Our research group runs instruments on the deep-sea floor from ships that cannot spare days on a wire. We need a free-fall deep-sea lander: it sinks by itself, works on the seabed, drops its ballast and floats up to be collected.

1. Quantity: two a year.
2. Depth: rated for 4,200 m. Pressure parts are proof-tested at 1.25 times that depth.
3. Dive: down in two hours at most, 72 hours on the bottom, up in an hour and a half at most.
4. Return: no single failure in power, electronics or ballast release may keep it down, and it must come home if nobody calls it.
5. Instruments (ours): conductivity-temperature-depth probe, 60 mm diameter by 300 mm; oxygen probe, 60 by 250; two lamps, 60 by 190; camera, 90 by 270; altimeter on a 140 mm flange. All take 24 V through 8-pin wet-mateable plugs. Leave room on deck for another 500 N of equipment.
6. Energy: 55 W on average for the whole bottom time, rechargeable, with a fifth of the charge in hand.
7. Ship limits: 2.4 m across in any direction, 2.8 m high, 1,500 kg in air with ballast.
8. Lifting: the ship's quick-release hook has a slot 44 mm wide. Rate the lifting point for 34 kN, a snatch as it leaves the sea.
9. Seabed: soft mud; standing pressure no more than 2 kPa.
10. Recovery: satellite position, radio beacon and flashing light, with antennas at least 0.4 m above the water.
11. Environment: sea water, 2 °C at depth, up to 50 °C on a sunlit deck.
12. Cost: aim at 250,000 euros each without our instruments, and under 1,000 euros a dive for whatever stays on the seabed.

## Design

**What 4,200 metres asks**

The sea presses with 1,030 × 9.81 × 4,200 = 42.4 MPa. Anything that can flood shall flood, and anything that can live in oil shall do so. Dry hulls are left for the controller, the recorder and the releases. The other hard load is the 34 kN snatch, over 2.5 times the launch weight.

**Floating it home**

Syntactic foam of 600 kg/m³ lifts 430 kg per cubic metre. Glass spheres lift about 25 kg each, so 18 would do the same work, but one that implodes can break its neighbours, and then nothing brings the lander home. I use 1.02 m³ of foam in six blocks, 635 mm high. It lifts about 440 kg and weighs 613 kg. It sits high and the steel hangs low, so the lander stays upright without control.

With all ballast on, the lander weighs 75 kg in water. Without it, it lifts 130 kg.

**Six legs rather than four**

Four posts at the 2.4 m limit, with the same 320 mm pads, stand 1,040 mm from the axis. The tipping edge is then 735 mm out and the rails are 1,470 mm long. Six posts at 900 mm put the edge 779 mm out, with 900 mm rails, and enclose nearly the same area. The hexagon is smaller and steadier.

The frame is welded grade 2 titanium: 40 mm posts, 30 mm rails and braces, and box beams. With straps, tie rods and lifting point I estimate 180 kg. In stainless steel it would weigh 316 kg, and the foam to carry the difference brings the lander to about 1,630 kg, over the ship's limit. Every tube floods.

**Hanging 1.3 tonnes from one bar**

The bail is 40 mm bar, which leaves 4 mm in the hook's slot. It is welded into a 25 mm plate, from which four M12 rods run down through the foam to two beams. Each rod takes 8.5 kN on 84 mm², 101 MPa. Each beam sees 8.5 kN × 260 mm = 2.2 kN m, about 100 MPa in its 80 × 60 × 5 mm section; I estimate 175 MPa at the edge of a rod's bore, against a yield of 275 MPa. The long beams take the load on to the posts. On plain end supports they would see 8.5 kN × 469 mm = 4.0 kN m, some 370 MPa in their 60 × 40 × 4 mm section, past yield. How far the foam's weight, knee plates and outriggers relieve them must be worked out before release; if too little, they need thicker walls. Sleeves round the rods carry the nuts' pull past the foam, which feels only the 0.5 mm squeeze of its rubber pads.

**Letting go of the ballast**

Two stacks of 119 kg hang under the deck. One stack on each release is the simple layout, but then a dead release always leaves a stack behind. Instead, one 6 mm aramid rope holds both stacks and ends at two releases. Opening either drops both. A corrodible link in the same rope is a third way.

Each stack hangs on a lever, 30 mm from its pin: 119 × 9.81 × 0.030 = 35 N m. The rope leaves the lever's sheave upward at a 125 mm arm and sideways at 62 mm, so it needs only 35 / 0.187 = 187 N. If one lever jams, the other stack alone still leaves 25 kg of lift.

The stacks are bare, flame-cut mild steel, which the limit on seabed cost decides. Concrete of the same wet weight and height would cover half a square metre per stack.

**Turning a shaft against the sea**

In each release a latch holds the hook, and a cut-away shaft end holds the latch. The sea pushes the 12 mm shaft inward with 113 mm² × 42.4 MPa = 4.8 kN. On a plain collar that costs 4,800 N × 0.2 × 8 mm = 7.7 N m, more than twice what the 3 N m gear motor gives. Thrust ball bearings cut it to about 4,800 N × 0.003 × 9.5 mm = 0.14 N m. The latch presses the shaft with some 30 N, which adds 0.05 N m. The rest of the torque is for two O-rings, whose friction at depth must be measured. Two microswitches on a cam report armed and released. There is no encoder or holding brake: the shaft may stop about 35° off and still free the latch.

**Dry hulls**

Hoop stress at a bore is 2pR²/(R² − r²). The housings, 180 mm outside and 140 mm at the seal, bear 215 MPa. The release tubes, 122 mm at the clamp groove over a 101.6 mm bore, bear 277 MPa before the cap's spigot helps. Grade 2 yields at 275 MPa, so tubes and caps are grade 5, at 828 MPa. If the narrow land inside a housing's face seal takes the cap's whole thrust, it bears about 550 MPa; the proof test must confirm that it holds. Each cap has a face O-ring and a piston O-ring between backup rings.

**A battery without a hull**

55 W × 72 h = 3.96 kWh. Fourteen pouch cells of 3.65 V and 100 Ah, seven in series and two in parallel, hold 5.11 kWh at 25.6 V. A titanium hull round them needs a 252 mm bore and, in the housings' proportions, a 41 mm wall: 50 kg of tube over 300 mm of length, before caps. Cost and mass both choose a stainless box with 3 mm walls, filled with oil that a compensator keeps at sea pressure.

**Feet and deck**

Six 320 mm pads spread 736 N over 0.48 m², 1.5 kPa. The 230 mm foot plates alone would press with 3 kPa. The ballast's bolt heads hang 36 mm above the pads' soles. If the mud gives more, the stacks rest on it; once the rope slackens, the buoyant frame rises and turns the levers.

The deck is routed 15 mm polyethylene. Cold and pressure shrink it 0.75% more than the frame, 6 mm at the farthest screw, so it floats under flanged bushes in slots with 7 mm of travel each way.

**Making two a year**

Nothing pays for tooling. Tubes are sawn, coped and TIG-welded in a jig. Most flat parts are laser-cut, hulls and pins turned, deck and saddles routed. Foam is sawn from glued-up billets. Motors, bearings, seals, connectors, transceivers, beacons and fasteners are bought.

**Cables and commands**

Moulded cables lie in loops on the deck. One runs up to a junction box under the foam, from which others reach the releases and the corrodible link. Either release opens on an acoustic command or its own timer. The controller opens both on a fault, and its clock fires the corrodible link from a reserve pack. None of these needs the main battery. In a release, the leads of pack, motor and bulkhead end in plugs of 3.96, 2.5 and 2 mm pitch; like plugs would have to be told apart by hand.

**Assembly and service**

Weld the frame, fit pads and deck, then bring battery, housings and instruments in through an open bay. Hang the releases, lower in trays and foam, and close the tie rods. Plug in the cables. Before a dive, set the lander on blocks, lift each stack on to its lever, lock it, tension the rope and fit the arming plug. If the lock pins came out on deck, a release that opened during the hoist would drop 119 kg stacks at people's feet. So each pin has a 6 m lanyard of 6 mm line on its ring. Both pins go in from the side that is turned to the ship, and are pulled from the rail only once the lander hangs outboard; that pull is still to be tried. Both must be back in hand before the ship's hook opens, because two forgotten pins would keep the lander down.

**Check against the brief**

- Quantity: met; no process needs a larger batch.
- Depth: to be proof-tested.
- Dive: estimated at 0.75 m/s down, 1.6 h, and 1 m/s up, 1.2 h; to be tested at sea.
- Return: met by layout; to be tested under pressure. With the extra 500 N aboard, trim weight must come off, or one stuck stack keeps the lander down.
- Instruments: all have seats. Full cells feed them about 29 V, not 24 V; your group must say whether they take it; if not, they need a 24 V converter. The extra 500 N go on the middle of the deck, where some cables must be led round them; the deck's sag is to be tested.
- Energy: 77% used, 23% in hand; capacity in the cold is to be tested. If it falls by over 3%, the fifth in hand is lost and larger cells are needed.
- Ship limits: met, at 2.12 m across, 2.50 m high and an estimated 1,300 kg, to be weighed.
- Lifting: to be proof-loaded, once the long beams' stress is known. Bending stretches the bail by 19%, so it is also dye-tested.
- Mud: 1.5 kPa on average, if trim weight comes off for any extra equipment. The share of the worst pad depends on the trim and is to be tested. It reaches 2 kPa if the weight in water acts 140 mm off the axis; that offset has to be calculated, and the pads enlarged if it is more.
- Recovery: antenna tops stand about 0.5 m above the foam, which floats just awash or higher; to be confirmed afloat.
- Environment: cold and sun move the deck 6 mm at most, within its 7 mm of travel. Titanium takes the sea water; the stainless battery box is to be tested for crevice corrosion. Whether the cells bear 50 °C is a question for their maker.
- Cost: not costed; both limits stay open until the lander and a pair of stacks are priced. The oil-filled battery, bare steel ballast and bought hardware serve it.

One weak spot remains: a forgotten arming plug disables the reserve pack. The controller then reports not ready, but nothing stops the launch; the launch checklist must demand its ready report.

design.py (build123d, millimetres) builds the pieces and their assembly, and ends with product, the parts list, where each made piece names the folder of its shop programs. Its other words: bodies: what moves as one, the first standing still; joins: how the copies of a body hold; joints: a tree, each at 0 in the pose drawn; stops: copies that meet at the end of a range; couples: gears, screws, belts and cables; followers: pushed along until they touch; cables: drawn only; order: each copy with the way it comes from, and how far; show: about six seconds of the product at work; carries: the load of its use; yearly: how many are made in a year; spec: the ratings, loads, sizes and flows of such a product; drives: what moves each axis. Part 1 of 5:

FILE: design.py
"""Free-fall deep-sea lander: a six-legged titanium cage, foam above, instruments below, droppable ballast underneath."""

import math
from functools import cache

from build123d import *


# ---- Frame: titanium tube, free-flooding
SIDE = 900
APOTHEM = SIDE * math.cos(math.radians(30))
DECK_RING_Z, MIDDLE_RING_Z, TOP_RING_Z = 375, 1315, 2000
POST_D, POST_TOP = 40, 2020
POST_WALL, POST_CAP_T = 4, 3
RAIL_D = 30
RAIL_WALL, SLOT_RAIL_WALL = 4, 3
COPE_LAND = 7  # a tube that meets one of its own size ends this far from that one's axis
FLOOD_D, POST_FLOOD_Z, RAIL_FLOOD_X = 6, (50, 1560), 150  # flooding holes
BRACE_ANGLE = 45
DIAGONAL = SIDE / math.cos(math.radians(BRACE_ANGLE))
SLOT_RAIL_Z, SLOT_RAIL_W, SLOT_RAIL_H, SLOT_RAIL_R = 1700, 30, 40, 4
LOOP_D, LOOP_R, LOOP_LEG, LOOP_Z = 14, 60, 65, 1175
SLEEVE_D, SLEEVE_HOLE = 12, 12.2  # sleeves carry the bolts' squeeze through the slot rails

BEAM_W, BEAM_H, BEAM_WALL, BEAM_R = 40, 60, 4, 6
BEAM_END = 3  # beams end this far short of the rail's axis
LONG_BEAM_X = 390
CROSS_BEAM_L = 2 * LONG_BEAM_X - BEAM_W
LIFT_BEAM_W, LIFT_BEAM_WALL, LIFT_BEAM_R, LIFT_FLOOD_X = 80, 5, 7.5, 340  # the two beams that the lander hangs by; they flood where they are bent least
BEAM_SLEEVE_D = 40  # solid sleeves take each tie rod's pull into the beams, and stiffen its hole
OUTRIGGER_Y, OUTRIGGER_ANGLE = 110, 30
OUTRIGGER_L = APOTHEM - (LONG_BEAM_X + BEAM_W / 2) * math.cos(math.radians(OUTRIGGER_ANGLE)) - OUTRIGGER_Y * math.sin(math.radians(OUTRIGGER_ANGLE))
DECK_SEAM_Y, LEVER_BEAM_Y = 242, 500
SLOT_BEAM_Y = 555
KNEE_T, KNEE_L, KNEE_SEAT = 5, 100, 102  # plates that take a long beam's moments on to its post, and the bearing at which they leave the post
KNEE_Z = (BEAM_H - KNEE_T) / 2 - BEAM_R
BOSS_D, BOSS_L = 16, 12  # tapped bosses in the long beams, for deck and foam trays
WELD_CHAMFER = 1.5  # round sleeves and bosses, whose welds are dressed flush
ROOT_FACE = 1  # what a bevel for a weld through the whole wall leaves of it
EDGE_BREAK = 0.4  # milled on the cut edges that a hand meets, where a piece is too large to tumble

# ---- Feet
PAD_D, PAD_T, PAD_ROUND = 320, 15, 6
FOOT_D, FOOT_T = 230, 10
FOOT_PCD, FOOT_SCREWS = 170, 3
GUSSET_W, GUSSET_H, GUSSET_T, GUSSET_CLIP = 90, 130, 6, 10
POST_Z = PAD_T + FOOT_T

# ---- Deck
DECK_APOTHEM, DECK_T, DECK_GAP, DECK_CORNER_R = 758, 15, 2, 20
DECK_Z = DECK_RING_Z + BEAM_H / 2
DECK_TOP = DECK_Z + DECK_T
DRAIN_D, DRAIN_PITCH, DRAIN_WEB = 80, 140, 14
DECK_SCREW_Y = (180, 365, 690)
# Polyethylene shrinks 0.75% more than the frame in the cold at depth, and grows 0.6% more in the sun: 6 mm at the farthest screw.
# So decks and trays float under flanged bushes, in slots that all point at the lander's axis
FLOAT, FLOAT_PLAY = 7, 0.2  # travel each way; play beside a bush, and under its flange
FLOAT_BUSH_D, FLOAT_FLANGE_D, FLOAT_FLANGE_T = 16, 30, 3
DECK_BOLT_HOLE = 11  # leaves the deck room to shrink under battery, weights and saddles
ROPE_HOLE_D, ROPE_HOLE_ROUND = 14, 4  # fairlead that brings the rope into its sheave's plane
CLEAR = {2: 2.4, 3: 3.4, 4: 4.5, 5: 5.5, 6: 6.6, 8: 9, 10: 11, 12: 13, 20: 22}  # clearance holes for metric screws
PITCH = {2: 0.4, 3: 0.5, 4: 0.7, 5: 0.8, 6: 1, 8: 1.25, 10: 1.5, 12: 1.75, 16: 2, 20: 2.5}
SINK_D, SMALL_SINK_D = 18, 9  # countersinks for ISO 10642 M8 and M4

# ---- Foam, straps and lifting point
FOAM_APOTHEM, FOAM_H, FOAM_GAP = 745, 635, 2
FOAM_DENSITY = 0.6  # syntactic foam for 6,000 m, g/cm3
SLOT_W, SLOT_BACK, WELL_D = 360, 575, 480
TRAY_T = 10
TRAY_Z = MIDDLE_RING_Z + BEAM_H / 2
FOAM_Z = TRAY_Z + TRAY_T
FOAM_HOLE_D, ROD_SLEEVE_D, ROD_SLEEVE_WALL, ROD_SLEEVE_HOLE = 25, 22, 3, 23  # sleeves round the tie rods carry the straps and locate the foam
STRAP_Y, STRAP_W, STRAP_T, STRAP_APOTHEM, STRAP_BOLT_APOTHEM = 310, 50, 10, 756, 738
STRAP_PAD_T, STRAP_PAD_SQUEEZE, STRAP_PAD_APOTHEM = 15, 0.5, 716
LUG_W, LUG_T, LUG_EDGE = 50, 10, 18  # lugs on the top rails, for the straps' ends
STRAP_Z = FOAM_Z + FOAM_H + STRAP_PAD_T - STRAP_PAD_SQUEEZE
STRAP_BOLT_X = (STRAP_BOLT_APOTHEM - STRAP_Y * math.sin(math.radians(30))) / math.cos(math.radians(30))
INNER_ROD_X, OUTER_ROD_X = 130, LONG_BEAM_X + (BEAM_W + BEAM_SLEEVE_D) / 2  # the outer rods pass beside the long beams, whose flanges stay whole
TIE_ROD_X = (-OUTER_ROD_X, -INNER_ROD_X, INNER_ROD_X, OUTER_ROD_X)
TIE_RODS_L, TIE_ROD_BELOW = {"Inner tie rod": 800, "Outer tie rod": 775}, 22
LIFT_W, LIFT_L, LIFT_T, LIFT_R = 340, 680, 25, 30
LIFT_CHAMFER = 1  # wide enough to break a plasma-cut edge where it strays
LIFT_WINDOWS = [(85, 0, 90, 110), (0, 235, 150, 80)]  # x, y, width, length
LIFT_Z = STRAP_Z + STRAP_T
BAIL_D, BAIL_HOLE, BAIL_Y, BAIL_H = 40, 40.2, 105, 360  # one half circle from leg to leg: its inside radius is 2.1 times the bar, and it stretches by 19%
RIB_W, RIB_H, RIB_T = 70, 120, 10  # ribs beside the bail's legs, and a web between them
MASTS = [(-400, -520, FOAM_APOTHEM), (-145, -545, SLOT_BACK)]  # x, y, and how far forward its bracket runs
MAST_D, MAST_WALL, MAST_H, MAST_THREAD, ANTENNA_STUD = 20, 5, 270, 12, 16
BEACON_D, BEACON_FLANGE_D, BEACON_FLANGE_T, BEACON_PCD, BEACON_SCREWS, BEACON_THREAD = 60, 100, 8, 80, 3, 15
BEACONS = {"Satellite beacon": (75, -175, 170), "Radio beacon": (-110, -160, 140), "Flasher": (-70, 15, 90)}  # x, y, height

# ---- Ballast and its levers
BALLAST_L, BALLAST_W, BALLAST_T, BALLAST_R, BALLAST_PLATES, BALLAST_TURN = 420, 240, 50, 12, 3, 48
EYE_BORE, EYE_BAR, EYE_HEIGHT, EYE_COLLAR = 40, 16, 35, 15  # DIN 582 M20
ROPE_D, ROPE_X = 6, 95
LOAD_ARM, ROPE_ARM, LEVER_DROP, LEVER_T, LEVER_SWING = 30, 125, 80, 15, 90
NOSE_DROP, NOSE_TIP, NOSE_T, NOSE_LIP, LIP_LAND, LIP_ANGLE = 10, 44, 15, 4, 3, 30
LEVER_EYE_R, LEVER_BOSS_R = 19, 16
HEEL_ROOT, HEEL_TIP, HEEL_T = 70, 105, 15
LEVER_THROAT, LEVER_BACK = [(4, 40), (12, 48)], [(-30, 45), (-35, 10)]
LEVER_PIN_D, HUB_D, HUB_BORE, HUB_L = 16, 28, 18, 38
SEAT_T, SEAT_GAP = 8, 41  # beside the lever it leaves less than the eye's bar
HORN_W, HORN_DROP, HORN_NOTCH, HORN_R = 20, 20, 28, 4
LOCK_PIN_HOLE, LOCK_PIN_AT, STOWAGE_HOLE = 10.5, (-9, 40), 10.2  # for the pin that locks a lever on deck
SHEAVE_D, SHEAVE_PITCH_R, SHEAVE_W, SHEAVE_PIN_D, SHEAVE_BORE, SHEAVE_RISE = 50, 21, 14, 12, 12.2, 83
SHEAVE_AT = (ROPE_ARM - SHEAVE_PITCH_R, SHEAVE_RISE)
SHEAVE_SIDE = LEVER_T / 2 + 0.25 + SHEAVE_W / 2
KEEPER_D, KEEPER_L, KEEPER_EDGE, KEEPER_PLAY, KEEPER_ANGLES = 8, 30, 8, 1, (-70, 0)  # pins that shut the rope into its groove
PIN_PLAY, PIN_HEAD_T, PIN_RELIEF = 0.2, 5, 3  # play for silt and for soaked bushes
LEVER_Z = DECK_RING_Z - BEAM_H / 2 - LEVER_DROP
TRIM_L, TRIM_W, TRIM_BOLT_X, TRIM_EYE_X = 420, 130, (-170, 170), -70

# ---- Detent pin 10 x 60
LOCK_D = 10  # pin diameter
LOCK_GRIP = 60  # grip length, shoulder to ball
LOCK_TIP = 9.5  # length past the grip
LOCK_BALL = 4  # ball diameter
LOCK_OUT = 0.7  # how far the ball stands out
LOCK_SHOULDER = 14  # shoulder diameter
LOCK_ST = 3  # shoulder thickness
LOCK_TAB = 10  # height of the flattened end above the shoulder
LOCK_TT = 5  # thickness of the flattened end
LOCK_EYE = 3.1  # hole for the ring
LOCK_WIRE = 2  # ring wire
LOCK_RING = 25  # ring, outer diameter

# ---- Thrust ball bearing 51101
THRUST_BORE = 12  # bore of the shaft washer
THRUST_OD = 26  # outside diameter of the housing washer
THRUST_H = 9  # height
THRUST_HB = 13  # bore of the housing washer, clear of the shaft
THRUST_R = 0.3  # smallest corner radius of the washers
THRUST_BALL = 4.762  # ball diameter
THRUST_N = 11  # balls

# ---- Wave spring washer for a 26 mm bearing
WAVE_OD = 25.6  # outer diameter
WAVE_ID = 21.4  # inner diameter
WAVE_T = 0.3  # sheet thickness
WAVE_H = 1.4  # working height; free, it stands 3.2 high

# ---- Subminiature microswitch with lever
SWITCH_HX = -8.6  # lever's hinge along x
SWITCH_HY = 7.6  # lever's hinge above the mounting holes
SWITCH_REACH = 16  # lever's length from its hinge
SWITCH_LIFT = 12.5  # lever's slope at rest
SWITCH_SWING = 10.5  # lever's whole travel; it switches 3 degrees before the end
SWITCH_WIDE = 3.6  # lever width
SWITCH_LEAF = 0.3  # lever thickness
SWITCH_L = 19.8  # case length
SWITCH_H = 10.2  # case height
SWITCH_T = 6.4  # case thickness
SWITCH_BELOW = 2.9  # mounting holes above the case's foot
SWITCH_PITCH = 9.5  # between the mounting holes
SWITCH_HOLE = 2.35  # mounting hole
SWITCH_PX = -2.5  # plunger from the middle, along x
SWITCH_PD = 2  # plunger diameter
SWITCH_TX = [-8, 0.8, 8]  # terminals along x
SWITCH_TERM_W = 3.2  # terminal width
SWITCH_TERM_L = 6.4  # terminal length
SWITCH_TERM_T = 0.5  # terminal thickness
SWITCH_EYE = 1.6  # hole in the terminal, 0 for none

# ---- Planetary gear motor, 100 to 1
MOTOR_D = 36  # gearbox diameter
MOTOR_MOTOR = 35.8  # motor diameter
MOTOR_GEAR = 39.5  # gearbox length, longer with each stage
MOTOR_CAN = 57  # motor length behind it
MOTOR_ENC = 0  # encoder's length behind the motor, without its plug; 0 without one
MOTOR_SHAFT = 8  # shaft diameter
MOTOR_FLAT = 7  # shaft thickness at the flat
MOTOR_CUT = 15  # length of the flat
MOTOR_E = 20  # shaft length from the front face
MOTOR_BOSS = 22  # centring boss diameter
MOTOR_BH = 2.5  # centring boss height
MOTOR_PCD = 28  # bolt circle
MOTOR_N = 4  # tapped holes
MOTOR_MS = 3  # thread of the holes
MOTOR_DEEP = 7  # depth of the holes

# ---- Eye bolt DIN 580
EYE_BOLT_D = 12  # thread, major diameter
EYE_BOLT_PITCH = 1.75  # thread pitch
EYE_BOLT_L = 20.5  # thread length below the collar
EYE_BOLT_COLLAR = 30  # collar diameter
EYE_BOLT_E = 10  # collar height
EYE_BOLT_OUTER = 54  # ring, outer diameter
EYE_BOLT_INNER = 30  # ring, inner diameter
EYE_BOLT_H = 53  # from the seat to the ring's top

# ---- Seals of all pressure housings: AS568 rings of 3.53 mm cord
CORD, FACE_GROOVE_W, FACE_GROOVE_DEPTH = 3.53, 4.7, 2.65
PISTON_GROOVE_W, PISTON_GROOVE_DEPTH, PISTON_GROOVE_Z, BACKUP_T = 7.2, 2.8, 5, 1.3
CAP_T, SPIGOT_L, SPIGOT_PLAY, SEAL_BORE_L, LEAD_IN = 30, 16, 0.08, 22, 1
MOUTH_L, MOUTH_ANGLE = 4, 20  # the cone that squeezes a piston ring into its bore; it starts 0.7 mm outside the free ring
MOUTH_FLARE = MOUTH_L * math.tan(math.radians(MOUTH_ANGLE))
PORT_D, PORT_PITCH, PORT_DEPTH, PORT_STEM = 11.11, 1.27, 16, 12.7  # 7/16-20 UNF bulkhead port
CHASSIS_T, CHASSIS_R, CHASSIS_X, CHASSIS_LIP = 3, 3, -14, 28
WIRE_HOLE_D, GROMMET_WALL, GROMMET_LIP = 32, 2.5, 1.5
STANDOFF_H, STANDOFF_STUD, BOARD_T, BOARD_EDGE = 8, 6, 1.6, 5
BOARD_X = CHASSIS_X - CHASSIS_T - STANDOFF_H - BOARD_T
DISC_T, DISC_PLAY, DISC_SCREWS, DISC_HOLE_D, DISC_HOLE_X = 5, 1, [(2, -15), (2, 15)], 20, -32

# ---- Acoustic release; z runs up from the outer face of its drive cap
RELEASE_D, RELEASE_BORE, RELEASE_SEAL_BORE, RELEASE_L = 130, 100, 101.6, 508
RELEASE_PISTON_RING, RELEASE_FACE_RING = 94.8, 110.7  # AS568-240 and -245
RELEASE_Z = 1490
RELEASE_TOP = RELEASE_L + 2 * CAP_T
CLAMP_GROOVE_D, CLAMP_GROOVE_W, CLAMP_GROOVE_Z = 122, 7.5, 8
CLAMP_D, CLAMP_H, CLAMP_SPLIT = 146, 30, 2
CLAMP_BORE, CLAMP_RECESS_D, CLAMP_FLANK = 123, 132, 20  # a V-clamp: it bears on its flanks only, and draws the cap down
CLAMP_BOLT_X, CLAMP_LUG_X, CLAMP_LUG_T, CLAMP_BLEND = 85, 94, 14, 7
CAGE_R, EAR_R, CAGE_ROD_D, CAGE_ROD_L, CAGE_TOP_T, CAGE_ARM_W, CAGE_HUB_D = 76, 10, 14, 140, 8, 22, 60
TRANSDUCER_D, TRANSDUCER_H, TRANSDUCER_THREAD, TRANSDUCER_PITCH = 80, 100, 20, 1.5
RELEASE_PORTS = [(-4, -35), (-4, 35)]  # connector and purge port
CLEVIS_T, CLEVIS_X, CLEVIS_W, CLEVIS_WAIST, CLEVIS_NOTCH_D = 8, (-60, 44), 70, 22, 30
CLEVIS_SCREWS = [(x, y) for x in (-32, 28) for y in (-26, 26)]
CHEEK_T, CHEEK_GAP, CHEEK_L, CHEEK_X, CHEEK_SLOT, CHEEK_SLOT_TOP = 8, 15, 152, (-58, 38), 14, -120
HOOK_AT, LATCH_AT, HOOK_T, HOOK_PIN_D, HOOK_BUSH_D, HOOK_BOSS_R = (-20, -125), (-45, -36), 12, 10, 12, 13
HOOK_TAIL_W, HOOK_TAIL_L, HOOK_JAW_L, HOOK_JAW_DROP, HOOK_JAW_T, HOOK_SWING = 16, 73, 28, 8, 14, 90
LATCH_L, LATCH_RISE, LATCH_FLAT, LATCH_TOOTH, LATCH_SWING = 63, 6, 13, 5, 12
TOOTH_ANGLE, TAIL_BEVEL, TOOTH_PLAY, LATCH_PLAY = 25, 8, 1, 1  # tooth and tail meet on a slope that can't lock itself
TOOTH_RAMP = 20  # on this slope the tail lifts the latch when the hook is shut by hand
STOP_D = 8
STOPS_AT = [  # hook shut, hook open, latch down
    (HOOK_AT[0] - (HOOK_TAIL_W + STOP_D) / 2, HOOK_AT[1] + 40),
    (HOOK_AT[0] + 44, HOOK_AT[1] - (HOOK_TAIL_W + STOP_D) / 2),
    (LATCH_AT[0] + LATCH_L - LATCH_FLAT / 2, LATCH_AT[1] - LATCH_RISE - STOP_D / 2),
]
LINK_T, LINK_W, LINK_BAR, LINK_WINDOW_L, LINK_L, LINK_FALL = 10, 54, 10, 44, 80, 540
SHAFT_X, SHAFT_D, SHAFT_PLAY, SHAFT_TOP, SHAFT_TURN = 20, 12, 0.06, 92.5, 180
SHAFT_END = LATCH_AT[1] + LATCH_RISE + LATCH_PLAY
SHAFT_PAST = 2  # its end is cut away this far past its axis, so that it may stop 35 degrees off
SHAFT_STEP = LATCH_AT[1] + LATCH_L * math.sin(math.radians(LATCH_SWING)) + LATCH_RISE * math.cos(math.radians(LATCH_SWING))
SHAFT_RING, SHAFT_CORD, SHAFT_BACKUP_T = 8.5, 2, 1.4
SHAFT_GROOVE_D, SHAFT_GROOVE_W, SHAFT_GROOVE_Z = 8.7, 4.1, (15, 25)  # two glands for a 12 mm bore, each with an O-ring and its backup ring
SHAFT_WAIST_D, SHAFT_WAIST_Z, SHAFT_WAIST_L = 11.7, 9.5, 24.5  # between its bushes the shaft is clear of the cap
SHAFT_BUSH_D, SHAFT_BUSH_L, GUIDE_BUSH_L, SHAFT_FLAT, SHAFT_FLAT_L = 14, 9, 8, 1, 9
FLANGE_RECESS_D, FLANGE_RECESS_DEPTH = 21, 1.2  # for the flange of the shaft's bush
COLLAR_D, COLLAR_T = 20, 6
SHAFT_SEAT_D, SHAFT_SEAT_L = 12.012, 3  # m5 seats for the shaft washers of the thrust bearings
BLOCK_D, BLOCK_H, BLOCK_BORE, BLOCK_NECK = 54, 34, 26.5, 13.5
BLOCK_Z = CAP_T + SPIGOT_L
PILOT_D, PILOT_L, PILOT_DEPTH, PILOT_PLAY = 32, 2.5, 3, 0.04  # centres the block in the cap
BEARING_Z = BLOCK_Z - PILOT_DEPTH
# A wave washer under the lower bearing keeps the upper one seated, against which the sea pushes: 26 to 44 N over the stack's 0.85 mm of tolerance
BLOCK_DEPTH = 2 * THRUST_H + COLLAR_T - PILOT_DEPTH
WAVE_Z = BEARING_Z - WAVE_H
BLOCK_SCREWS = [(22.5 * math.cos(math.radians(a)), 22.5 * math.sin(math.radians(a))) for a in (30, 150, 210, 330)]
SPACER_L = 34
CAM_D, CAM_L, CAM_Z, CAM_FLAT, CAM_FLAT_L, CAM_BORE_L, CAM_SCREW_Z = 20, 29, 81, 3, 5.5, 12, 8
CAM_PLAY = 0.06  # the coupler slides on the motor's flat, so that no thrust reaches the gearbox
SWITCH_X, SWITCH_Y = SWITCH_PITCH / 2, 18.45  # from a switch to the cam's axis; each is slid in until it clicks, then 0.5 mm on, and clamped
SWITCH_SLIDE, SWITCH_LEDGE_T = 1, 3  # slots in a ledge of the block let it move this far each way, for the 0.8 mm by which such switches differ
NUT_STRIP_L, NUT_STRIP_W, NUT_STRIP_T, NUT_POCKET_Y, NUT_POCKET_H = 15, 5, 3, 14.6, 4
HINGE_TO_CAM = Vector(SWITCH_X - SWITCH_HX, SWITCH_Y - SWITCH_HY)
SWITCH_PRESS = SWITCH_LIFT - math.degrees(math.atan2(HINGE_TO_CAM.Y, HINGE_TO_CAM.X) - math.asin((CAM_D + SWITCH_LEAF) / 2 / HINGE_TO_CAM.length))
RELEASE_CHASSIS_Z = BLOCK_Z + BLOCK_H + SPACER_L
RELEASE_CHASSIS_W, RELEASE_CHASSIS_L, RELEASE_CHASSIS_TRIM = 60, 376, 48
RELEASE_BOARD_L, RELEASE_BOARD_W, RELEASE_BOARD_Z = 110, 56, 80
RELEASE_JACKS = {"pack": (40, 12), "motor": (40, 0), "transceiver": (40, -14), "switches": (-40, 8), "bulkhead": (-40, -8)}  # sockets on the board
JACK_PITCH, PACK_JACK_PITCH = 2.5, 3.96  # JST XH, and VH for a release's pack; its bulkhead lead has a PH plug of 2 mm, so that pack, motor and bulkhead can't be swapped
PACK_W, PACK_L, PACK_Z, PACK_SCREWS = 52, 170, 260, 110
RELEASE_WIRE_Z = 154
MODULE_L, MODULE_W, MODULE_H, MODULE_Z = 190, 50, 11, 260  # acoustic transceiver
PANEL_THREAD, PANEL_PITCH, PANEL_L, PANEL_NOSE, PANEL_PLUG_H = 10, 0.75, 12, 8, 15  # the transducer's socket in the release disc

# ---- Controller and recorder housings; z runs in from the tube's connector end
HOUSING_D, HOUSING_L = 180, 420
HOUSING_BORE, HOUSING_SEAL_BORE, HOUSING_PISTON_RING, HOUSING_FACE_RING = 136, 140, 132.9, 148.8  # AS568-252 and -257
HOUSING_PCD, HOUSING_SCREWS, JACKING_L = 168, 6, 12
HOUSING_PORTS = [(x, y) for x in (-35, 35) for y in (-42, -14, 14, 42)]
PURGE_PORT = (-50, 0)  # in the blind cap
TRAY_SCREWS = [(2, -30), (2, 30)]
HOUSING_CHASSIS_W, HOUSING_CHASSIS_L, HOUSING_WIRE_Z = 100, 360, 50
MAIN_BOARD_L, MAIN_BOARD_W, MAIN_BOARD_Z = 150, 90, 175
CONTROLLER_JACKS = {
    "battery": (-62, 28), "recorder": (-62, 8), "pressure": (-62, -8), "leak": (-62, -22), "reserve": (-62, -33), "arming": (-46, -39),
    **{name: (-48, 20 - 15 * k) for k, name in enumerate(("junction", "altimeter", "CTD probe", "Oxygen probe"))},
}
DESICCANT_Z, LEAK_PROBE_X, LEAK_PROBE_T = 115, 58, 3

# ---- Battery: oil-filled, 7 x 2 pouch cells
BOX_W, BOX_L, BOX_H = 246, 296, 234
BOX_WALL, BOX_R = 3, 4
BASE_W, BASE_L, BASE_T, BASE_BOLTS = 316, 316, 6, (147, 70)
RIM_W, RIM_T, LID_T, GASKET_T, GASKET_SQUEEZE, PLATE_R = 18, 12, 12, 3, 0.5, 8
LID_SCREWS = [(x, s * (BOX_L / 2 + 7)) for s in (-1, 1) for x in (-90, 0, 90)] + [(s * (BOX_W / 2 + 7), y) for s in (-1, 1) for y in (-105, 0, 105)]
LID_PORTS = [(92, y) for y in (-75, -25, 25, 75)] + [(20, 50), (-60, 0)]  # four connectors, oil hose, relief valve
LID_Z = BASE_T + BOX_H + RIM_T + GASKET_T - GASKET_SQUEEZE
HANDLE_D, HANDLE_W, HANDLE_H, HANDLE_R, HANDLE_Y = 8, 110, 55, 12, 127
CELLS, CELL_W, CELL_H, CELL_T, CELL_Z = 14, 195, 160, 14, 4
TAB_X, TAB_W, TAB_H, TAB_T, TAB_THREAD, BUSBAR_T = 45, 30, 10, 10, 8, 2
THERMISTOR_T = 3
CELL_PAD_T, CELL_GAP = 4, 3  # each cell swells by up to a tenth into its own pads
CELL_PITCH = CELL_T + CELL_GAP
STACK_L = CELLS * CELL_PITCH - CELL_GAP
END_PLATE_T, END_PLATE_PLAY = 10, 3
END_PLATE_Y = STACK_L / 2 + CELL_GAP
CUSHION_W, CUSHION_H, CUSHION_T, CUSHION_Z = 170, 150, 20, 90  # they hold the stack between the welded walls
STACK_ROD_X, STACK_ROD_Z, STACK_ROD_L = 105, (30, 140), 280
STACK_RODS = [(s * STACK_ROD_X, z) for s in (-1, 1) for z in STACK_ROD_Z]
# The cells stand in an insulating cradle, whose sides hang on the rods, cover them, and reach over the cells' corners
CRADLE_PLAY, CRADLE_T, CRADLE_LIP, CRADLE_LIP_T, CRADLE_SCREW_Y = 1, 20, 5, 6, (-95, 0, 95)
CRADLE_L, CRADLE_H = 2 * (END_PLATE_Y - CRADLE_PLAY), CELL_H + CRADLE_PLAY + CRADLE_LIP_T
CRADLE_X = CELL_W / 2 + CRADLE_PLAY - CRADLE_LIP  # of the lips' edges
CRADLE_SCREW_X, CRADLE_THREAD = CRADLE_X + (CRADLE_LIP + CRADLE_T) / 2, 14
BMS_L, BMS_W, BMS_Z = 150, 60, 213
BATTERY_JACKS = {"cells": (-52, 18), "bulkheads": (30, 18), "recorder": (56, 18), "taps": (56, -11), "thermistor": (-60, -12)}

# ---- What stands on the deck: x, y and heading
SADDLE_SLIT, SADDLE_WALL, SADDLE_BLEND = 3, 12, 7
SADDLES = {  # bore, width, height of the axis, thickness, and the bolts' seats above the axis
    "Release saddle": (RELEASE_D, 210, 84, 50, 30),
    "Housing saddle": (HOUSING_D, 240, 105, 40, 45),
    "Camera saddle": (90, 140, 65, 50, 40),
    "Probe saddle": (60, 110, 50, 50, 35),
    "Compensator saddle": (110, 160, 75, 50, 40),
}
SADDLE_EDGE = 15  # from a saddle's end to its bolt
RELEASE_Y = APOTHEM - SLOT_RAIL_W / 2 - SADDLES["Release saddle"][2]
BATTERY_AT, ALTIMETER_AT = (-503, -122, 0), (535, -345, 10)
TRIMS = [((-440, -535, -60), 1), ((530, 433, -60), 2)]  # place and plates; the second stack levels the lander in water
HOUSINGS = [((-150, 300, 180), (70, 320)), ((195, -322, 130), (80, 340))]  # controller and recorder, and their saddles' places along them
INSTRUMENTS = {  # saddle, place, length, and the saddle's place along it
    "CTD probe": ("Probe saddle", [(-5, -575, 130)], 300, 210),
    "Oxygen probe": ("Probe saddle", [(62, -455, 130)], 250, 130),
    "Lamp": ("Probe saddle", [(535, -182, -30), (659, 32, -30)], 190, 125),  # lamps and camera look out from the deck's rim, so that it casts no shadow
    "Camera": ("Camera saddle", [(526, -38, -30)], 270, 150),
    "Compensator": ("Compensator saddle", [(-170, 142, 0)], 330, 190),
}
INSTRUMENT_SADDLES = ("Camera saddle", "Probe saddle", "Compensator saddle")
ALTIMETER_D, ALTIMETER_H, ALTIMETER_FLANGE_D, ALTIMETER_PCD = 84, 110, 140, 116
JUNCTION_D, JUNCTION_H, JUNCTION_DROP, JUNCTION_PORTS = 230, 60, 140, (0, 60, 120, 200)
JUNCTION_WET_D, JUNCTION_WET_H, JUNCTION_GUARD_T = (50, 190), 4, 4  # the flooded room between its diaphragm and the guard under it
JUNCTION_VENT_D, JUNCTION_VENT_PCD, JUNCTION_VENTS, JUNCTION_FILL_X = 10, 130, 8, -80
HANGER_D = 25
BULKHEAD_L, PLUG_TAIL, CABLE_D = 31, 76, 9  # wet-mateable circular connectors, micro series
COIL_AT = (300, -590)
LASHING_D, LASHING_Z = 10, (490, 1345)  # the handling line on the left post, and the knot over the right loop
FLARE_L, FLARE_NOSE_L, FLARE_ANGLE, OIL_BORE = 14, 2, 37, 4.4  # JIC flare fittings 7/16-20, for a 1/4 inch hose
HOSE_D, HOSE_END_L, HOSE_NUT_L, HOSE_NUT_GAP = 12, 42, 15, 4  # swaged ends with swivel nuts

# ---- Standard parts
HEXAGON = {6: (10, 4, 5.2), 8: (13, 5.3, 6.8), 12: (18, 7.5, 10.8), 20: (30, 12.5, 18)}  # across flats, head, nut
SOCKET = {2: (3.8, 1.5), 3: (5.5, 2.5), 4: (7, 3), 5: (8.5, 4), 6: (10, 5), 8: (13, 6)}  # head, key
WASHER = {6: (6.4, 18, 1.6), 8: (8.4, 16, 1.6), 12: (13, 24, 2.5), 20: (21, 37, 3)}  # bore, outside, thickness
NYLOC = {8: (12.2, 9.2), 12: (16.9, 14.4)}  # collar, height
WASHER_T = WASHER[8][2]
LARGE_WASHER, ROD_WASHER = (8.4, 24, 2), (13, 37, 3)  # ISO 7093 M8 and M12

UP = (Align.CENTER, Align.CENTER, Align.MIN)
DOWN = (Align.CENTER, Align.CENTER, Align.MAX)
FLIP = Rot(180, 0, 0)
ALONG_X, ALONG_Y = Rot(0, 90, 0), Rot(-90, 0, 0)


def polar(radius, count, start=0):
    return [(radius * math.cos(math.radians(start + 360 * k / count)), radius * math.sin(math.radians(start + 360 * k / count))) for k in range(count)]


def corners(half_x, half_y):
    return [(x, y) for x in (-half_x, half_x) for y in (-half_y, half_y)]


def board_holes(length, width):
    return corners(length / 2 - BOARD_EDGE, width / 2 - BOARD_EDGE)


def tap_drill(d, pitch=None):
    return round(d - (pitch or PITCH[d]) + 0.01, 1)


def tap_run_out(d, pitch=None):
    """How much deeper than its thread a blind hole is drilled."""
    return 3 * (pitch or PITCH[d])


class TappedHole(BasePartObject):
    """A blind thread down from the location, with the rest of its drilled hole and the drill's point."""

    def __init__(self, d, depth, pitch=None, drilled=None):
        core, floor = tap_drill(d, pitch) / 2, drilled or depth + tap_run_out(d, pitch)
        outline = [(0, 0), (d / 2, 0), (d / 2, -depth), (core, -depth), (core, -floor), (0, -floor - core / math.tan(math.radians(59)))]
        super().__init__(Solid.revolve(Face(Wire.make_polygon([(r, 0, z) for r, z in outline])), 360, Axis.Z), mode=Mode.SUBTRACT)


class Groove(BasePartObject):
    """A ring-shaped cut between two diameters, up from z."""

    def __init__(self, inner, outer, z, width):
        outline = [(inner / 2, z), (outer / 2, z), (outer / 2, z + width), (inner / 2, z + width)]
        super().__init__(Solid.revolve(Face(Wire.make_polygon([(r, 0, h) for r, h in outline])), 360, Axis.Z), mode=Mode.SUBTRACT)


def rims(part, d, *levels):
    """The round edges of that diameter at those heights."""
    return [e for e in part.edges().filter_by(GeomType.CIRCLE) if abs(e.radius - d / 2) < 1e-3 and any(abs(e.arc_center.Z - z) < 1e-3 for z in levels)]


# ======== Frame


def rail_section():
    with BuildSketch(Plane.YZ) as section:
        Circle(RAIL_D / 2)
        Circle(RAIL_D / 2 - RAIL_WALL, mode=Mode.SUBTRACT)
    return section.sketch


def box_section(width=BEAM_W, height=BEAM_H, wall=BEAM_WALL, radius=BEAM_R):
    with BuildSketch(Plane.YZ) as section:
        RectangleRounded(width, height, radius)
        RectangleRounded(width - 2 * wall, height - 2 * wall, radius - wall, mode=Mode.SUBTRACT)
    return section.sketch


def make_post():
    with BuildPart() as post:
        Cylinder(POST_D / 2, POST_TOP - POST_CAP_T - POST_Z, align=UP)
        Hole(POST_D / 2 - POST_WALL)
        with Locations(*[Pos(0, 0, z - POST_Z) * ALONG_Y for z in POST_FLOOD_Z]):
            Cylinder(FLOOD_D / 2, POST_D, align=UP, mode=Mode.SUBTRACT)
    return post.part


def make_post_cap():
    with BuildPart() as cap:
        Cylinder(POST_D / 2, POST_CAP_T, align=UP)
        Hole(FLOOD_D / 2)  # lets the air out
    return cap.part


def make_rail():
    with BuildPart() as rail:
        extrude(rail_section(), amount=SIDE / 2, both=True)
        with GridLocations(SIDE, 0, 2, 1):
            Hole(POST_D / 2)  # copes for the posts
        with GridLocations(2 * RAIL_FLOOD_X, 0, 2, 1):
            Cylinder(FLOOD_D / 2, RAIL_D, align=DOWN, mode=Mode.SUBTRACT)
    return rail.part


def make_long_brace():
    with BuildPart() as brace:
        extrude(rail_section(), amount=DIAGONAL / 2, both=True)
        with Locations(*[Pos(s * DIAGONAL / 2, 0, 0) * Rot(0, BRACE_ANGLE, 0) for s in (-1, 1)]):
            Cylinder(POST_D / 2, 4 * RAIL_D, mode=Mode.SUBTRACT)  # copes for the posts
        with GridLocations(2 * RAIL_FLOOD_X, 0, 2, 1):
            Cylinder(FLOOD_D / 2, RAIL_D, align=DOWN, mode=Mode.SUBTRACT)
    return brace.part


def make_half_brace():
    with BuildPart() as brace:
        extrude(rail_section(), amount=DIAGONAL / 2)
        split(bisect_by=Plane.YZ.offset(COPE_LAND))
        Hole(RAIL_D / 2)  # cope for the long brace
        with Locations(Pos(DIAGONAL / 2, 0, 0) * Rot(0, BRACE_ANGLE, 0)):
            Cylinder(POST_D / 2, 4 * RAIL_D, mode=Mode.SUBTRACT)  # cope for the post
        with Locations((RAIL_FLOOD_X, 0)):
            Cylinder(FLOOD_D / 2, RAIL_D, align=DOWN, mode=Mode.SUBTRACT)
    return brace.part


def make_lower_upright():
    span = MIDDLE_RING_Z - DECK_RING_Z
    with BuildPart() as upright:
        extrude(rail_section(), amount=span / 2 - COPE_LAND, both=True)
        with GridLocations(span, 0, 2, 1):
            Hole(RAIL_D / 2)  # copes for the rails
        with GridLocations(2 * RAIL_FLOOD_X, 0, 2, 1):
            Cylinder(FLOOD_D / 2, RAIL_D, align=DOWN, mode=Mode.SUBTRACT)
    return upright.part


def make_upper_upright():
    with BuildPart() as upright:
        extrude(rail_section(), amount=SLOT_RAIL_Z - SLOT_RAIL_H / 2 - MIDDLE_RING_Z)
        split(bisect_by=Plane.YZ.offset(COPE_LAND))
        Hole(RAIL_D / 2)  # cope for the middle rail
        with Locations((RAIL_FLOOD_X, 0)):
            Cylinder(FLOOD_D / 2, RAIL_D, align=DOWN, mode=Mode.SUBTRACT)
    return upright.part


def saddle_bolt_x(name):
    return SADDLES[name][1] / 2 - SADDLE_EDGE


def make_slot_rail():
    with BuildPart() as rail:
        extrude(box_section(SLOT_RAIL_W, SLOT_RAIL_H, SLOT_RAIL_WALL, SLOT_RAIL_R), amount=SIDE / 2, both=True)
        with GridLocations(SIDE, 0, 2, 1):
            Hole(POST_D / 2)  # copes for the posts
        with Locations(*[Rot(0, 0, turn) * Pos(s * saddle_bolt_x("Release saddle"), SLOT_RAIL_W / 2, 0) * ALONG_Y for turn in (0, 180) for s in (-1, 1)]):
            CounterSinkHole(SLEEVE_HOLE / 2, SLEEVE_D / 2 + WELD_CHAMFER, 2 * SLOT_RAIL_WALL, 90)
        with GridLocations(2 * RAIL_FLOOD_X, 0, 2, 1):
            Cylinder(FLOOD_D / 2, SLOT_RAIL_H, align=DOWN, mode=Mode.SUBTRACT)
    return rail.part


def make_rail_sleeve():
    with BuildPart() as sleeve:
        Cylinder(SLEEVE_D / 2, SLOT_RAIL_W)
        Hole(CLEAR[8] / 2)
    return sleeve.part


def make_deck_boss():
    with BuildPart() as boss:
        Cylinder(BOSS_D / 2, BOSS_L, align=DOWN)
        Hole(8 / 2)  # M8
    return boss.part


def make_junction_hanger():
    with BuildPart() as hanger:
        Cylinder(HANGER_D / 2, JUNCTION_DROP, align=UP)
        with Locations(FLIP):
            TappedHole(12, 24)
    return hanger.part


def make_long_beam():
    with BuildPart() as beam:
        extrude(box_section(), amount=APOTHEM - BEAM_END, both=True)
        with Locations(*[Pos(s * APOTHEM, 0, 0) * ALONG_Y for s in (-1, 1)]):
            Hole(RAIL_D / 2)  # notches for the rails
        with Locations(*[(s * y, 0, BEAM_H / 2) for s in (-1, 1) for y in DECK_SCREW_Y]):
            CounterSinkHole(BOSS_D / 2, BOSS_D / 2 + WELD_CHAMFER, BOSS_L, 90)
    return beam.part


def make_cross_beam():
    with BuildPart() as beam:
        extrude(box_section(), amount=CROSS_BEAM_L / 2, both=True)
        Hole(STOWAGE_HOLE / 2)  # floods it, and takes a lock pin that is not in use
    return beam.part


def make_lifting_beam():
    """At 34 kN it is bent by 2.2 kN m: 100 MPa, and 175 MPa at the edge of a sleeve's bore. The sleeves are welded through both flanges."""
    with BuildPart() as beam:
        extrude(box_section(LIFT_BEAM_W, BEAM_H, LIFT_BEAM_WALL, LIFT_BEAM_R), amount=CROSS_BEAM_L / 2, both=True)
        with Locations(*[side * Pos(s * INNER_ROD_X, 0, BEAM_H / 2) for side in (Pos(), FLIP) for s in (-1, 1)]):
            CounterSinkHole(BEAM_SLEEVE_D / 2, BEAM_SLEEVE_D / 2 + LIFT_BEAM_WALL - ROOT_FACE, 2 * LIFT_BEAM_WALL, 90)
        with GridLocations(2 * LIFT_FLOOD_X, 0, 2, 1):
            Hole(FLOOD_D / 2)
    return beam.part


def make_beam_sleeve():
    with BuildPart() as sleeve:
        Cylinder(BEAM_SLEEVE_D / 2, BEAM_H)
        Hole(CLEAR[12] / 2)
    return sleeve.part


def make_outrigger():
    lean = math.radians(OUTRIGGER_ANGLE)
    with BuildPart() as beam:
        extrude(box_section(), amount=OUTRIGGER_L - BEAM_END, both=True)
        split(bisect_by=Plane(origin=(0, 0, 0), z_dir=(math.cos(lean), -math.sin(lean), 0)))  # mitre against the long beam
        with Locations(Pos(OUTRIGGER_L, 0, 0) * ALONG_Y):
            Hole(RAIL_D / 2)  # notch for the rail
    return beam.part


def make_knee_plate():
    """The post's axis is at the origin, and the long beam runs along y."""
    beam = LONG_BEAM_X + BEAM_W / 2 - SIDE / 2
    with BuildPart() as plate:
        with BuildSketch():
            Polygon((beam, BEAM_END), (0, BEAM_END), polar(POST_D / 2, 1, KNEE_SEAT)[0], (beam + KNEE_T, KNEE_L), (beam, KNEE_L), align=None)
            Circle(POST_D / 2, mode=Mode.SUBTRACT)
        extrude(amount=KNEE_T / 2, both=True)
    return plate.part


def make_strap_lug():
    with BuildPart() as lug:
        with BuildSketch():
            with Locations((-LUG_EDGE, 0)):
                Rectangle(APOTHEM - RAIL_D / 2 - STRAP_BOLT_APOTHEM + LUG_EDGE, LUG_W, align=(Align.MIN, Align.CENTER))
        extrude(amount=-LUG_T)
        Hole(8 / 2)  # M8
    return lug.part


def make_foot_plate():
    with BuildPart() as plate:
        Cylinder(FOOT_D / 2, FOOT_T, align=UP)
        with PolarLocations(FOOT_PCD / 2, FOOT_SCREWS):
            Hole(8 / 2)  # M8
    return plate.part


def make_gusset(width=GUSSET_W, height=GUSSET_H, thickness=GUSSET_T):
    with BuildPart() as gusset:
        with BuildSketch():
            Polygon((GUSSET_CLIP, 0), (width, 0), (width, GUSSET_CLIP / 2), (GUSSET_CLIP / 2, height), (0, height), (0, GUSSET_CLIP), align=None)
        extrude(amount=thickness / 2, both=True)
    return gusset.part


def make_foot_pad():
    with BuildPart() as pad:
        Cylinder(PAD_D / 2, PAD_T, align=UP)
        fillet(rims(pad, PAD_D, PAD_T), PAD_ROUND)  # sheds mud
        with Locations(*[Pos(x, y, 0) * FLIP for x, y in polar(FOOT_PCD / 2, FOOT_SCREWS)]):
            CounterSinkHole(CLEAR[8] / 2, SINK_D / 2, counter_sink_angle=90)
    return pad.part


def bent_rod(d, points, radius):
    """A rod through points in the XZ plane, bent at one radius."""
    with BuildPart() as rod:
        with BuildLine(Plane.XZ) as path:
            FilletPolyline(*points, radius=radius)
        with BuildSketch(Plane(origin=path.line @ 0, z_dir=path.line % 0)):
            Circle(d / 2)
        sweep()
    return rod.part


def make_line_loop():
    with BuildPart() as loop:
        with BuildLine(Plane.XZ):
            Line((0, -LOOP_R), (LOOP_LEG, -LOOP_R))
            ThreePointArc((LOOP_LEG, -LOOP_R), (LOOP_LEG + LOOP_R, 0), (LOOP_LEG, LOOP_R))
            Line((LOOP_LEG, LOOP_R), (0, LOOP_R))
        with BuildSketch(Plane.YZ):
            with Locations((0, -LOOP_R)):
                Circle(LOOP_D / 2)
        sweep()
    return loop.part


# ======== Deck

DECK_SCREWS = [(x, s * y) for x in (-LONG_BEAM_X, LONG_BEAM_X) for s in (-1, 1) for y in DECK_SCREW_Y]
ROPE_LEADS = [Vector(ROPE_X, s * (LEVER_BEAM_Y + ROPE_ARM)) for s in (-1, 1)]  # plumb over the sheaves' grooves; each release draws its rope to that side of its hole
ROPE_HOLES = [tuple(lead - (Vector(0, s * RELEASE_Y) - lead).normalized() * (ROPE_HOLE_D - ROPE_D) / 2)[:2] for lead, s in zip(ROPE_LEADS, (-1, 1))]
DECK_PANELS = {"Front deck": (-DECK_APOTHEM, -DECK_SEAM_Y - DECK_GAP / 2), "Middle deck": (DECK_GAP / 2 - DECK_SEAM_Y, DECK_SEAM_Y - DECK_GAP / 2), "Rear deck": (DECK_SEAM_Y + DECK_GAP / 2, DECK_APOTHEM)}


def on_deck(x, y, heading, height=0):
    return Pos(x, y, DECK_TOP + height) * Rot(0, 0, heading)


def lying(place, saddle):
    """A round unit in its saddle: z along its heading, x down."""
    return on_deck(*place, SADDLES[saddle][2]) * ALONG_X


HOUSING_AXES = [lying(place, "Housing saddle") for place, _ in HOUSINGS]
INSTRUMENT_AXES = {name: [lying(place, saddle) for place in places] for name, (saddle, places, _, _) in INSTRUMENTS.items()}
RELEASES = [Rot(0, 0, turn) * Pos(0, -RELEASE_Y, RELEASE_Z) for turn in (0, 180)]
SADDLE_UP = Rot(0, -90, 0) * Rot(0, 0, 90)  # from a lying unit to its saddle: z up, y along the unit
SADDLE_CENTRES = {
    "Release saddle": [release * Pos(0, 0, SLOT_RAIL_Z - RELEASE_Z) * ALONG_Y for release in RELEASES],
    "Housing saddle": [axis * Pos(0, 0, z) * SADDLE_UP for axis, (_, places) in zip(HOUSING_AXES, HOUSINGS) for z in places],
    **{saddle: [axis * Pos(0, 0, z) * SADDLE_UP for name, (kind, _, _, z) in INSTRUMENTS.items() if kind == saddle for axis in INSTRUMENT_AXES[name]] for saddle in INSTRUMENT_SADDLES},
}


def saddle_seats(name):
    return [centre * Pos(s * saddle_bolt_x(name), 0, SADDLES[name][4]) for centre in SADDLE_CENTRES[name] for s in (-1, 1)]


SADDLE_GRIP = {name: height + shoulder for name, (_, _, height, _, shoulder) in SADDLES.items()}
RELEASE_GRIP = SADDLE_GRIP["Release saddle"] + SLOT_RAIL_W
THROUGH_BOLTS = {  # M8: length, grip, and where each head's washer lies
    "Release saddle bolt": (160, RELEASE_GRIP, [seat * Pos(0, 0, -RELEASE_GRIP) * FLIP for seat in saddle_seats("Release saddle")]),
    **{f"{name} bolt": (length, SADDLE_GRIP[name] + DECK_T, saddle_seats(name)) for name, length in (("Housing saddle", 180), ("Camera saddle", 140), ("Probe saddle", 120), ("Compensator saddle", 150))},
    "Battery bolt": (35, BASE_T + DECK_T, [on_deck(*BATTERY_AT, BASE_T) * Pos(x, y) for x, y in corners(*BASE_BOLTS)]),
    "Altimeter bolt": (40, BEACON_FLANGE_T + DECK_T, [on_deck(*ALTIMETER_AT, BEACON_FLANGE_T) * Pos(x, y) for x, y in polar(ALTIMETER_PCD / 2, 3)]),
    **{
        name: (30 + plates * BALLAST_T, plates * BALLAST_T + DECK_T, [on_deck(*place, plates * BALLAST_T) * Pos(x, 0) for x in TRIM_BOLT_X])
        for name, (place, plates) in zip(("Trim bolt", "Long trim bolt"), TRIMS)
    },
}
DECK_BOLTS = [(seat.position.X, seat.position.Y) for name, (_, _, seats) in THROUGH_BOLTS.items() if name != "Release saddle bolt" for seat in seats]


def drain_holes():
    """A triangular grid, less the holes that would reach over a long beam's axis, or cut an edge or another hole."""
    row = DRAIN_PITCH * math.cos(math.radians(30))
    grid = [((i + 0.5 * (j % 2)) * DRAIN_PITCH, s * (j - 5.5) * row) for s in (-1, 1) for j in range(6) for i in range(-7, 7)]
    taken = [(p, SINK_D) for p in DECK_BOLTS] + [(p, FLOAT_RECESS_W + 2 * FLOAT) for p in DECK_SCREWS] + [(p, DRAIN_D) for p in ROPE_HOLES] + [(ALTIMETER_AT[:2], ALTIMETER_FLANGE_D)]
    reach = DECK_APOTHEM - DRAIN_D / 2 - 2 * DRAIN_WEB
    return [
        (x, y)
        for x, y in grid
        if all(x * u + y * v < reach for u, v in polar(1, 6, 30)) and abs(abs(x) - LONG_BEAM_X) > DRAIN_D / 2 and all(math.dist((x, y), p) > (DRAIN_D + d) / 2 + DRAIN_WEB for p, d in taken)
    ]


def on_panel(name, points):
    return [p for p in points if DECK_PANELS[name][0] < p[1] < DECK_PANELS[name][1]]


FLOAT_SLOT_W, FLOAT_RECESS_W, FLOAT_RECESS_DEPTH = FLOAT_BUSH_D + 2 * FLOAT_PLAY, FLOAT_FLANGE_D + 4 * FLOAT_PLAY, FLOAT_FLANGE_T + FLOAT_PLAY

def float_slots(points, width, z=0):
    """Slots that point at the lander's axis."""
    with BuildSketch(Plane.XY.offset(z)) as slots:
        with Locations(*[Pos(x, y) * Rot(0, 0, math.degrees(math.atan2(y, x))) for x, y in points]):
            SlotCenterToCenter(2 * FLOAT, width)
    return slots.sketch


def float_bush(height):
    """Its screw draws it down on the beam, and leaves the panel free under its flange."""
    with BuildPart() as bush:
        Cylinder(FLOAT_BUSH_D / 2, height, align=DOWN)
        Cylinder(FLOAT_FLANGE_D / 2, FLOAT_FLANGE_T, align=DOWN)
        chamfer(rims(bush, FLOAT_FLANGE_D, 0), 0.5)
        CounterSinkHole(CLEAR[8] / 2, SINK_D / 2, counter_sink_angle=90)
    return bush.part


def make_deck_bush():
    return float_bush(DECK_T)


def make_tray_bush():
    return float_bush(TRAY_T)


def make_deck(name):
    front, back = DECK_PANELS[name]
    with BuildPart() as deck:
        with BuildSketch() as plan:
            RegularPolygon(DECK_APOTHEM, 6, major_radius=False)
            fillet(plan.vertices(), DECK_CORNER_R)
            with Locations((0, (front + back) / 2)):
                Rectangle(2 * SIDE, back - front, mode=Mode.INTERSECT)
            for d, points in ((DRAIN_D, drain_holes() + [ALTIMETER_AT[:2]]), (ROPE_HOLE_D, ROPE_HOLES), (DECK_BOLT_HOLE, DECK_BOLTS)):
                if on_panel(name, points):
                    with Locations(*on_panel(name, points)):
                        Circle(d / 2, mode=Mode.SUBTRACT)
        extrude(amount=DECK_T)
        if on_panel(name, ROPE_HOLES):
            fillet(rims(deck, ROPE_HOLE_D, DECK_T), ROPE_HOLE_ROUND)
        for width, depth in ((FLOAT_SLOT_W, DECK_T), (FLOAT_RECESS_W, FLOAT_RECESS_DEPTH)):
            extrude(float_slots(on_panel(name, DECK_SCREWS), width, DECK_T), amount=-depth, mode=Mode.SUBTRACT)
    return deck.part


def make_front_deck():
    return make_deck("Front deck")


def make_middle_deck():
    return make_deck("Middle deck")


def make_rear_deck():
    return make_deck("Rear deck")


def saddle_outline(name):
    bore, width, height, _, shoulder = SADDLES[name]
    with BuildSketch(Plane.XZ) as outline:
        with Locations((0, shoulder)):
            Rectangle(width, height + shoulder, align=(Align.CENTER, Align.MAX))
        Circle(bore / 2 + SADDLE_WALL)
        fillet([v for v in outline.vertices() if abs(v.Y - shoulder) < 1e-3 and abs(v.X) < saddle_bolt_x(name)], SADDLE_BLEND)
    return outline.sketch


def make_saddle(name):
    """A slit clamp on its foot, with the clamped unit's axis along y."""
    bore, width, _, thickness, _ = SADDLES[name]
    with BuildPart() as saddle:
        extrude(saddle_outline(name), amount=thickness / 2, both=True)
        with Locations(ALONG_Y):
            Hole(bore / 2)
        Box(width, thickness, SADDLE_SLIT, align=(Align.MIN, Align.CENTER, Align.CENTER), mode=Mode.SUBTRACT)
        with GridLocations(2 * saddle_bolt_x(name), 0, 2, 1):
            Hole(CLEAR[8] / 2)
    return saddle.part


HANGERS = polar(CAGE_R, 4, 45)[2:]  # two rods hang a release from its saddle, by the ears of its lower clamp


def make_release_saddle():
    with BuildPart() as saddle:
        add(make_saddle("Release saddle"))
        with Locations(*[Pos(x, 0, z) * ALONG_Y for x, z in HANGERS]):
            Hole(CLEAR[8] / 2)
    return saddle.part


def make_housing_saddle():
    return make_saddle("Housing saddle")


def make_camera_saddle():
    return make_saddle("Camera saddle")


def make_probe_saddle():
    return make_saddle("Probe saddle")


def make_compensator_saddle():
    return make_saddle("Compensator saddle")


# ======== Foam, straps, lifting point and masts


def foam_plan():
    """The rear half of the foam from above, with its slot and half of the well."""
    with BuildSketch() as plan:
        RegularPolygon(FOAM_APOTHEM, 6, major_radius=False)
        split(bisect_by=Plane.ZX.offset(FOAM_GAP / 2))
        with Locations((0, SLOT_BACK)):
            Rectangle(SLOT_W + FOAM_GAP, SIDE, align=(Align.CENTER, Align.MIN), mode=Mode.SUBTRACT)
        Circle(WELL_D / 2, mode=Mode.SUBTRACT)
    return plan.sketch


TRAY_BOSSES = [(x, y) for x, y in DECK_SCREWS if y > 0]
TRAY_SLOTS = [  # places, width and depth: for the bushes and their flanges, the rods' sleeves, and the tip of a stowed lock pin
    (TRAY_BOSSES, FLOAT_RECESS_W, FLOAT_RECESS_DEPTH),
    (TRAY_BOSSES, FLOAT_SLOT_W, TRAY_T),
    ([(x, STRAP_Y) for x in TIE_ROD_X], ROD_SLEEVE_HOLE, TRAY_T),
    ([(0, SLOT_BEAM_Y)], CLEAR[12], TRAY_T),
]


def make_foam_tray():
    with BuildPart() as tray:
        with BuildSketch() as plan:
            add(foam_plan())
            fillet([v for v in plan.vertices() if abs(v.Y - SLOT_BACK) < 1e-3], TRAY_T / 2)
        extrude(amount=TRAY_T)
        for points, width, depth in TRAY_SLOTS:
            extrude(float_slots(points, width, TRAY_T), amount=-depth, mode=Mode.SUBTRACT)
    return tray.part


@cache
def make_side_foam():
    with BuildPart() as block:
        extrude(foam_plan(), amount=FOAM_H, dir=(0, 0, 1))
        split(bisect_by=Plane.YZ.offset((SLOT_W + FOAM_GAP) / 2))
        with Locations((OUTER_ROD_X, STRAP_Y)):
            Hole(FOAM_HOLE_D / 2)
    return block.part


@cache
def make_centre_foam():
    with BuildPart() as block:
        with BuildSketch():
            Rectangle(SLOT_W - FOAM_GAP, SLOT_BACK, align=(Align.CENTER, Align.MIN))
            Circle(WELL_D / 2, mode=Mode.SUBTRACT)
        extrude(amount=FOAM_H)
        with Locations((-INNER_ROD_X, STRAP_Y), (INNER_ROD_X, STRAP_Y)):
            Hole(FOAM_HOLE_D / 2)
    return block.part


def make_rod_sleeve():
    with BuildPart() as sleeve:
        Cylinder(ROD_SLEEVE_D / 2, STRAP_Z - TRAY_Z, align=UP)
        Hole(ROD_SLEEVE_D / 2 - ROD_SLEEVE_WALL)
    return sleeve.part


def strap_plan(apothem, rod_hole):
    with BuildSketch() as plan:
        RegularPolygon(apothem, 6, major_radius=False)
        with Locations((0, STRAP_Y)):
            Rectangle(2 * SIDE, STRAP_W, mode=Mode.INTERSECT)
        with Locations(*[(x, STRAP_Y) for x in TIE_ROD_X]):
            Circle(rod_hole / 2, mode=Mode.SUBTRACT)
    return plan.sketch


def make_strap():
    with BuildPart() as strap:
        extrude(strap_plan(STRAP_APOTHEM, CLEAR[12]), amount=STRAP_T)
        with Locations((-STRAP_BOLT_X, STRAP_Y), (STRAP_BOLT_X, STRAP_Y)):
            Hole(CLEAR[8] / 2)
    return strap.part


def make_strap_pad():
    with BuildPart() as pad:
        extrude(strap_plan(STRAP_PAD_APOTHEM, ROD_SLEEVE_HOLE), amount=STRAP_PAD_T)
    return pad.part


BEACON_HOLES = [(x + u, y + v) for x, y, _ in BEACONS.values() for u, v in polar(BEACON_PCD / 2, BEACON_SCREWS, 60)]


def make_lifting_plate():
    with BuildPart() as plate:
        with BuildSketch():
            RectangleRounded(LIFT_W, LIFT_L, LIFT_R)
            for x, y, width, length in LIFT_WINDOWS:
                with Locations((x, y)):
                    RectangleRounded(width, length, LIFT_R, mode=Mode.SUBTRACT)
        extrude(amount=LIFT_T)
        chamfer(plate.faces().filter_by(Plane.XY).edges(), LIFT_CHAMFER)
        with Locations(*corners(INNER_ROD_X, STRAP_Y)):
            Hole(CLEAR[12] / 2)
        with GridLocations(0, 2 * BAIL_Y, 1, 2):
            Hole(BAIL_HOLE / 2)  # the bail is welded in from both sides
        with Locations(*[(x, y, LIFT_T) for x, y in BEACON_HOLES]):
            TappedHole(6, BEACON_THREAD)
    return plate.part


def make_lifting_bail():
    """At 34 kN its crown bears 125 MPa outside and 155 MPa inside."""
    shoulder = BAIL_H - BAIL_Y
    with BuildPart() as bail:
        with BuildLine(Plane.XZ):
            Line((-BAIL_Y, 0), (-BAIL_Y, shoulder))
            ThreePointArc((-BAIL_Y, shoulder), (0, BAIL_H), (BAIL_Y, shoulder))
            Line((BAIL_Y, shoulder), (BAIL_Y, 0))
        with BuildSketch():
            with Locations((-BAIL_Y, 0)):
                Circle(BAIL_D / 2)
        sweep()
    return bail.part


def make_bail_rib():
    return make_gusset(RIB_W, RIB_H, RIB_T)


def make_bail_web():
    """It stiffens the plate between the bail's legs, so that their feet don't turn."""
    with BuildPart() as web:
        with BuildSketch() as outline:
            Rectangle(2 * BAIL_Y - BAIL_D, RIB_H, align=(Align.CENTER, Align.MIN))
            chamfer(outline.vertices().group_by(Axis.Y)[0], GUSSET_CLIP)
        extrude(amount=RIB_T / 2, both=True)
    return web.part


def make_mast_bracket(number):
    _, y, reach = MASTS[number]
    with BuildPart() as bracket:
        with BuildSketch():
            Rectangle(STRAP_W, reach - STRAP_Y - STRAP_W / 2, align=(Align.CENTER, Align.MAX))
            with Locations((0, y + STRAP_Y + STRAP_W / 2)):
                Circle(MAST_D / 4, mode=Mode.SUBTRACT)  # drains the mast
        extrude(amount=STRAP_T)
    return bracket.part


def make_long_mast_bracket():
    return make_mast_bracket(0)


def make_short_mast_bracket():
    return make_mast_bracket(1)


def make_mast():
    with BuildPart() as mast:
        Cylinder(MAST_D / 2, MAST_H, align=UP)
        Hole(MAST_D / 2 - MAST_WALL)
        with Locations((0, 0, MAST_H)):
            Hole(MAST_THREAD / 2, 2 * MAST_THREAD)  # M12 for the antenna
        with Locations(Pos(0, 0, MAST_H - 3 * MAST_THREAD) * ALONG_Y):
            Cylinder(FLOOD_D / 4, MAST_D, align=UP, mode=Mode.SUBTRACT)  # lets the air out
    return mast.part


# ======== Ballast train; a lever's x points to its rope, y up


def make_ballast_plate():
    with BuildPart() as plate:
        with BuildSketch():
            RectangleRounded(BALLAST_L, BALLAST_W, BALLAST_R)
        extrude(amount=BALLAST_T)
        Hole(CLEAR[20] / 2)
    return plate.part


def make_trim_weight():
    with BuildPart() as weight:
        with BuildSketch():
            RectangleRounded(TRIM_L, TRIM_W, BALLAST_R)
        extrude(amount=BALLAST_T)
        with Locations(*[(x, 0) for x in TRIM_BOLT_X]):
            Hole(CLEAR[8] / 2)
        with Locations((TRIM_EYE_X, 0, BALLAST_T)):
            TappedHole(12, 24)
    return weight.part


def make_lever_seat():
    """Its horn stands before the ballast's eye, which can leave only downward, once the lever has swung."""
    half, back = BEAM_W / 2, NOSE_TIP + HORN_W
    with BuildPart() as seat:
        with BuildSketch() as outline:
            Polygon(
                (-half, 0), (half, 0), (half, HORN_NOTCH), (NOSE_TIP, HORN_NOTCH),  # notch, in which the eye may rise
                (NOSE_TIP, -HORN_DROP), (back, -HORN_DROP), (back, HORN_NOTCH + HORN_W),  # horn
                (half, LEVER_DROP - SEAT_T), (half, LEVER_DROP), (-half, LEVER_DROP),
                align=None,
            )
            fillet([v for v in outline.vertices() if 0 < abs(v.Y) < LEVER_DROP - SEAT_T], HORN_R)
            Circle(half)
            Circle((LEVER_PIN_D + 0.2) / 2, mode=Mode.SUBTRACT)
            with Locations(LOCK_PIN_AT):
                Circle(LOCK_PIN_HOLE / 2, mode=Mode.SUBTRACT)
        extrude(amount=SEAT_T)
    return seat.part


KEEPERS_AT = [tuple(Vector(SHEAVE_AT) + polar((SHEAVE_D + KEEPER_D) / 2 + KEEPER_PLAY, 1, angle)[0])[:2] for angle in KEEPER_ANGLES]
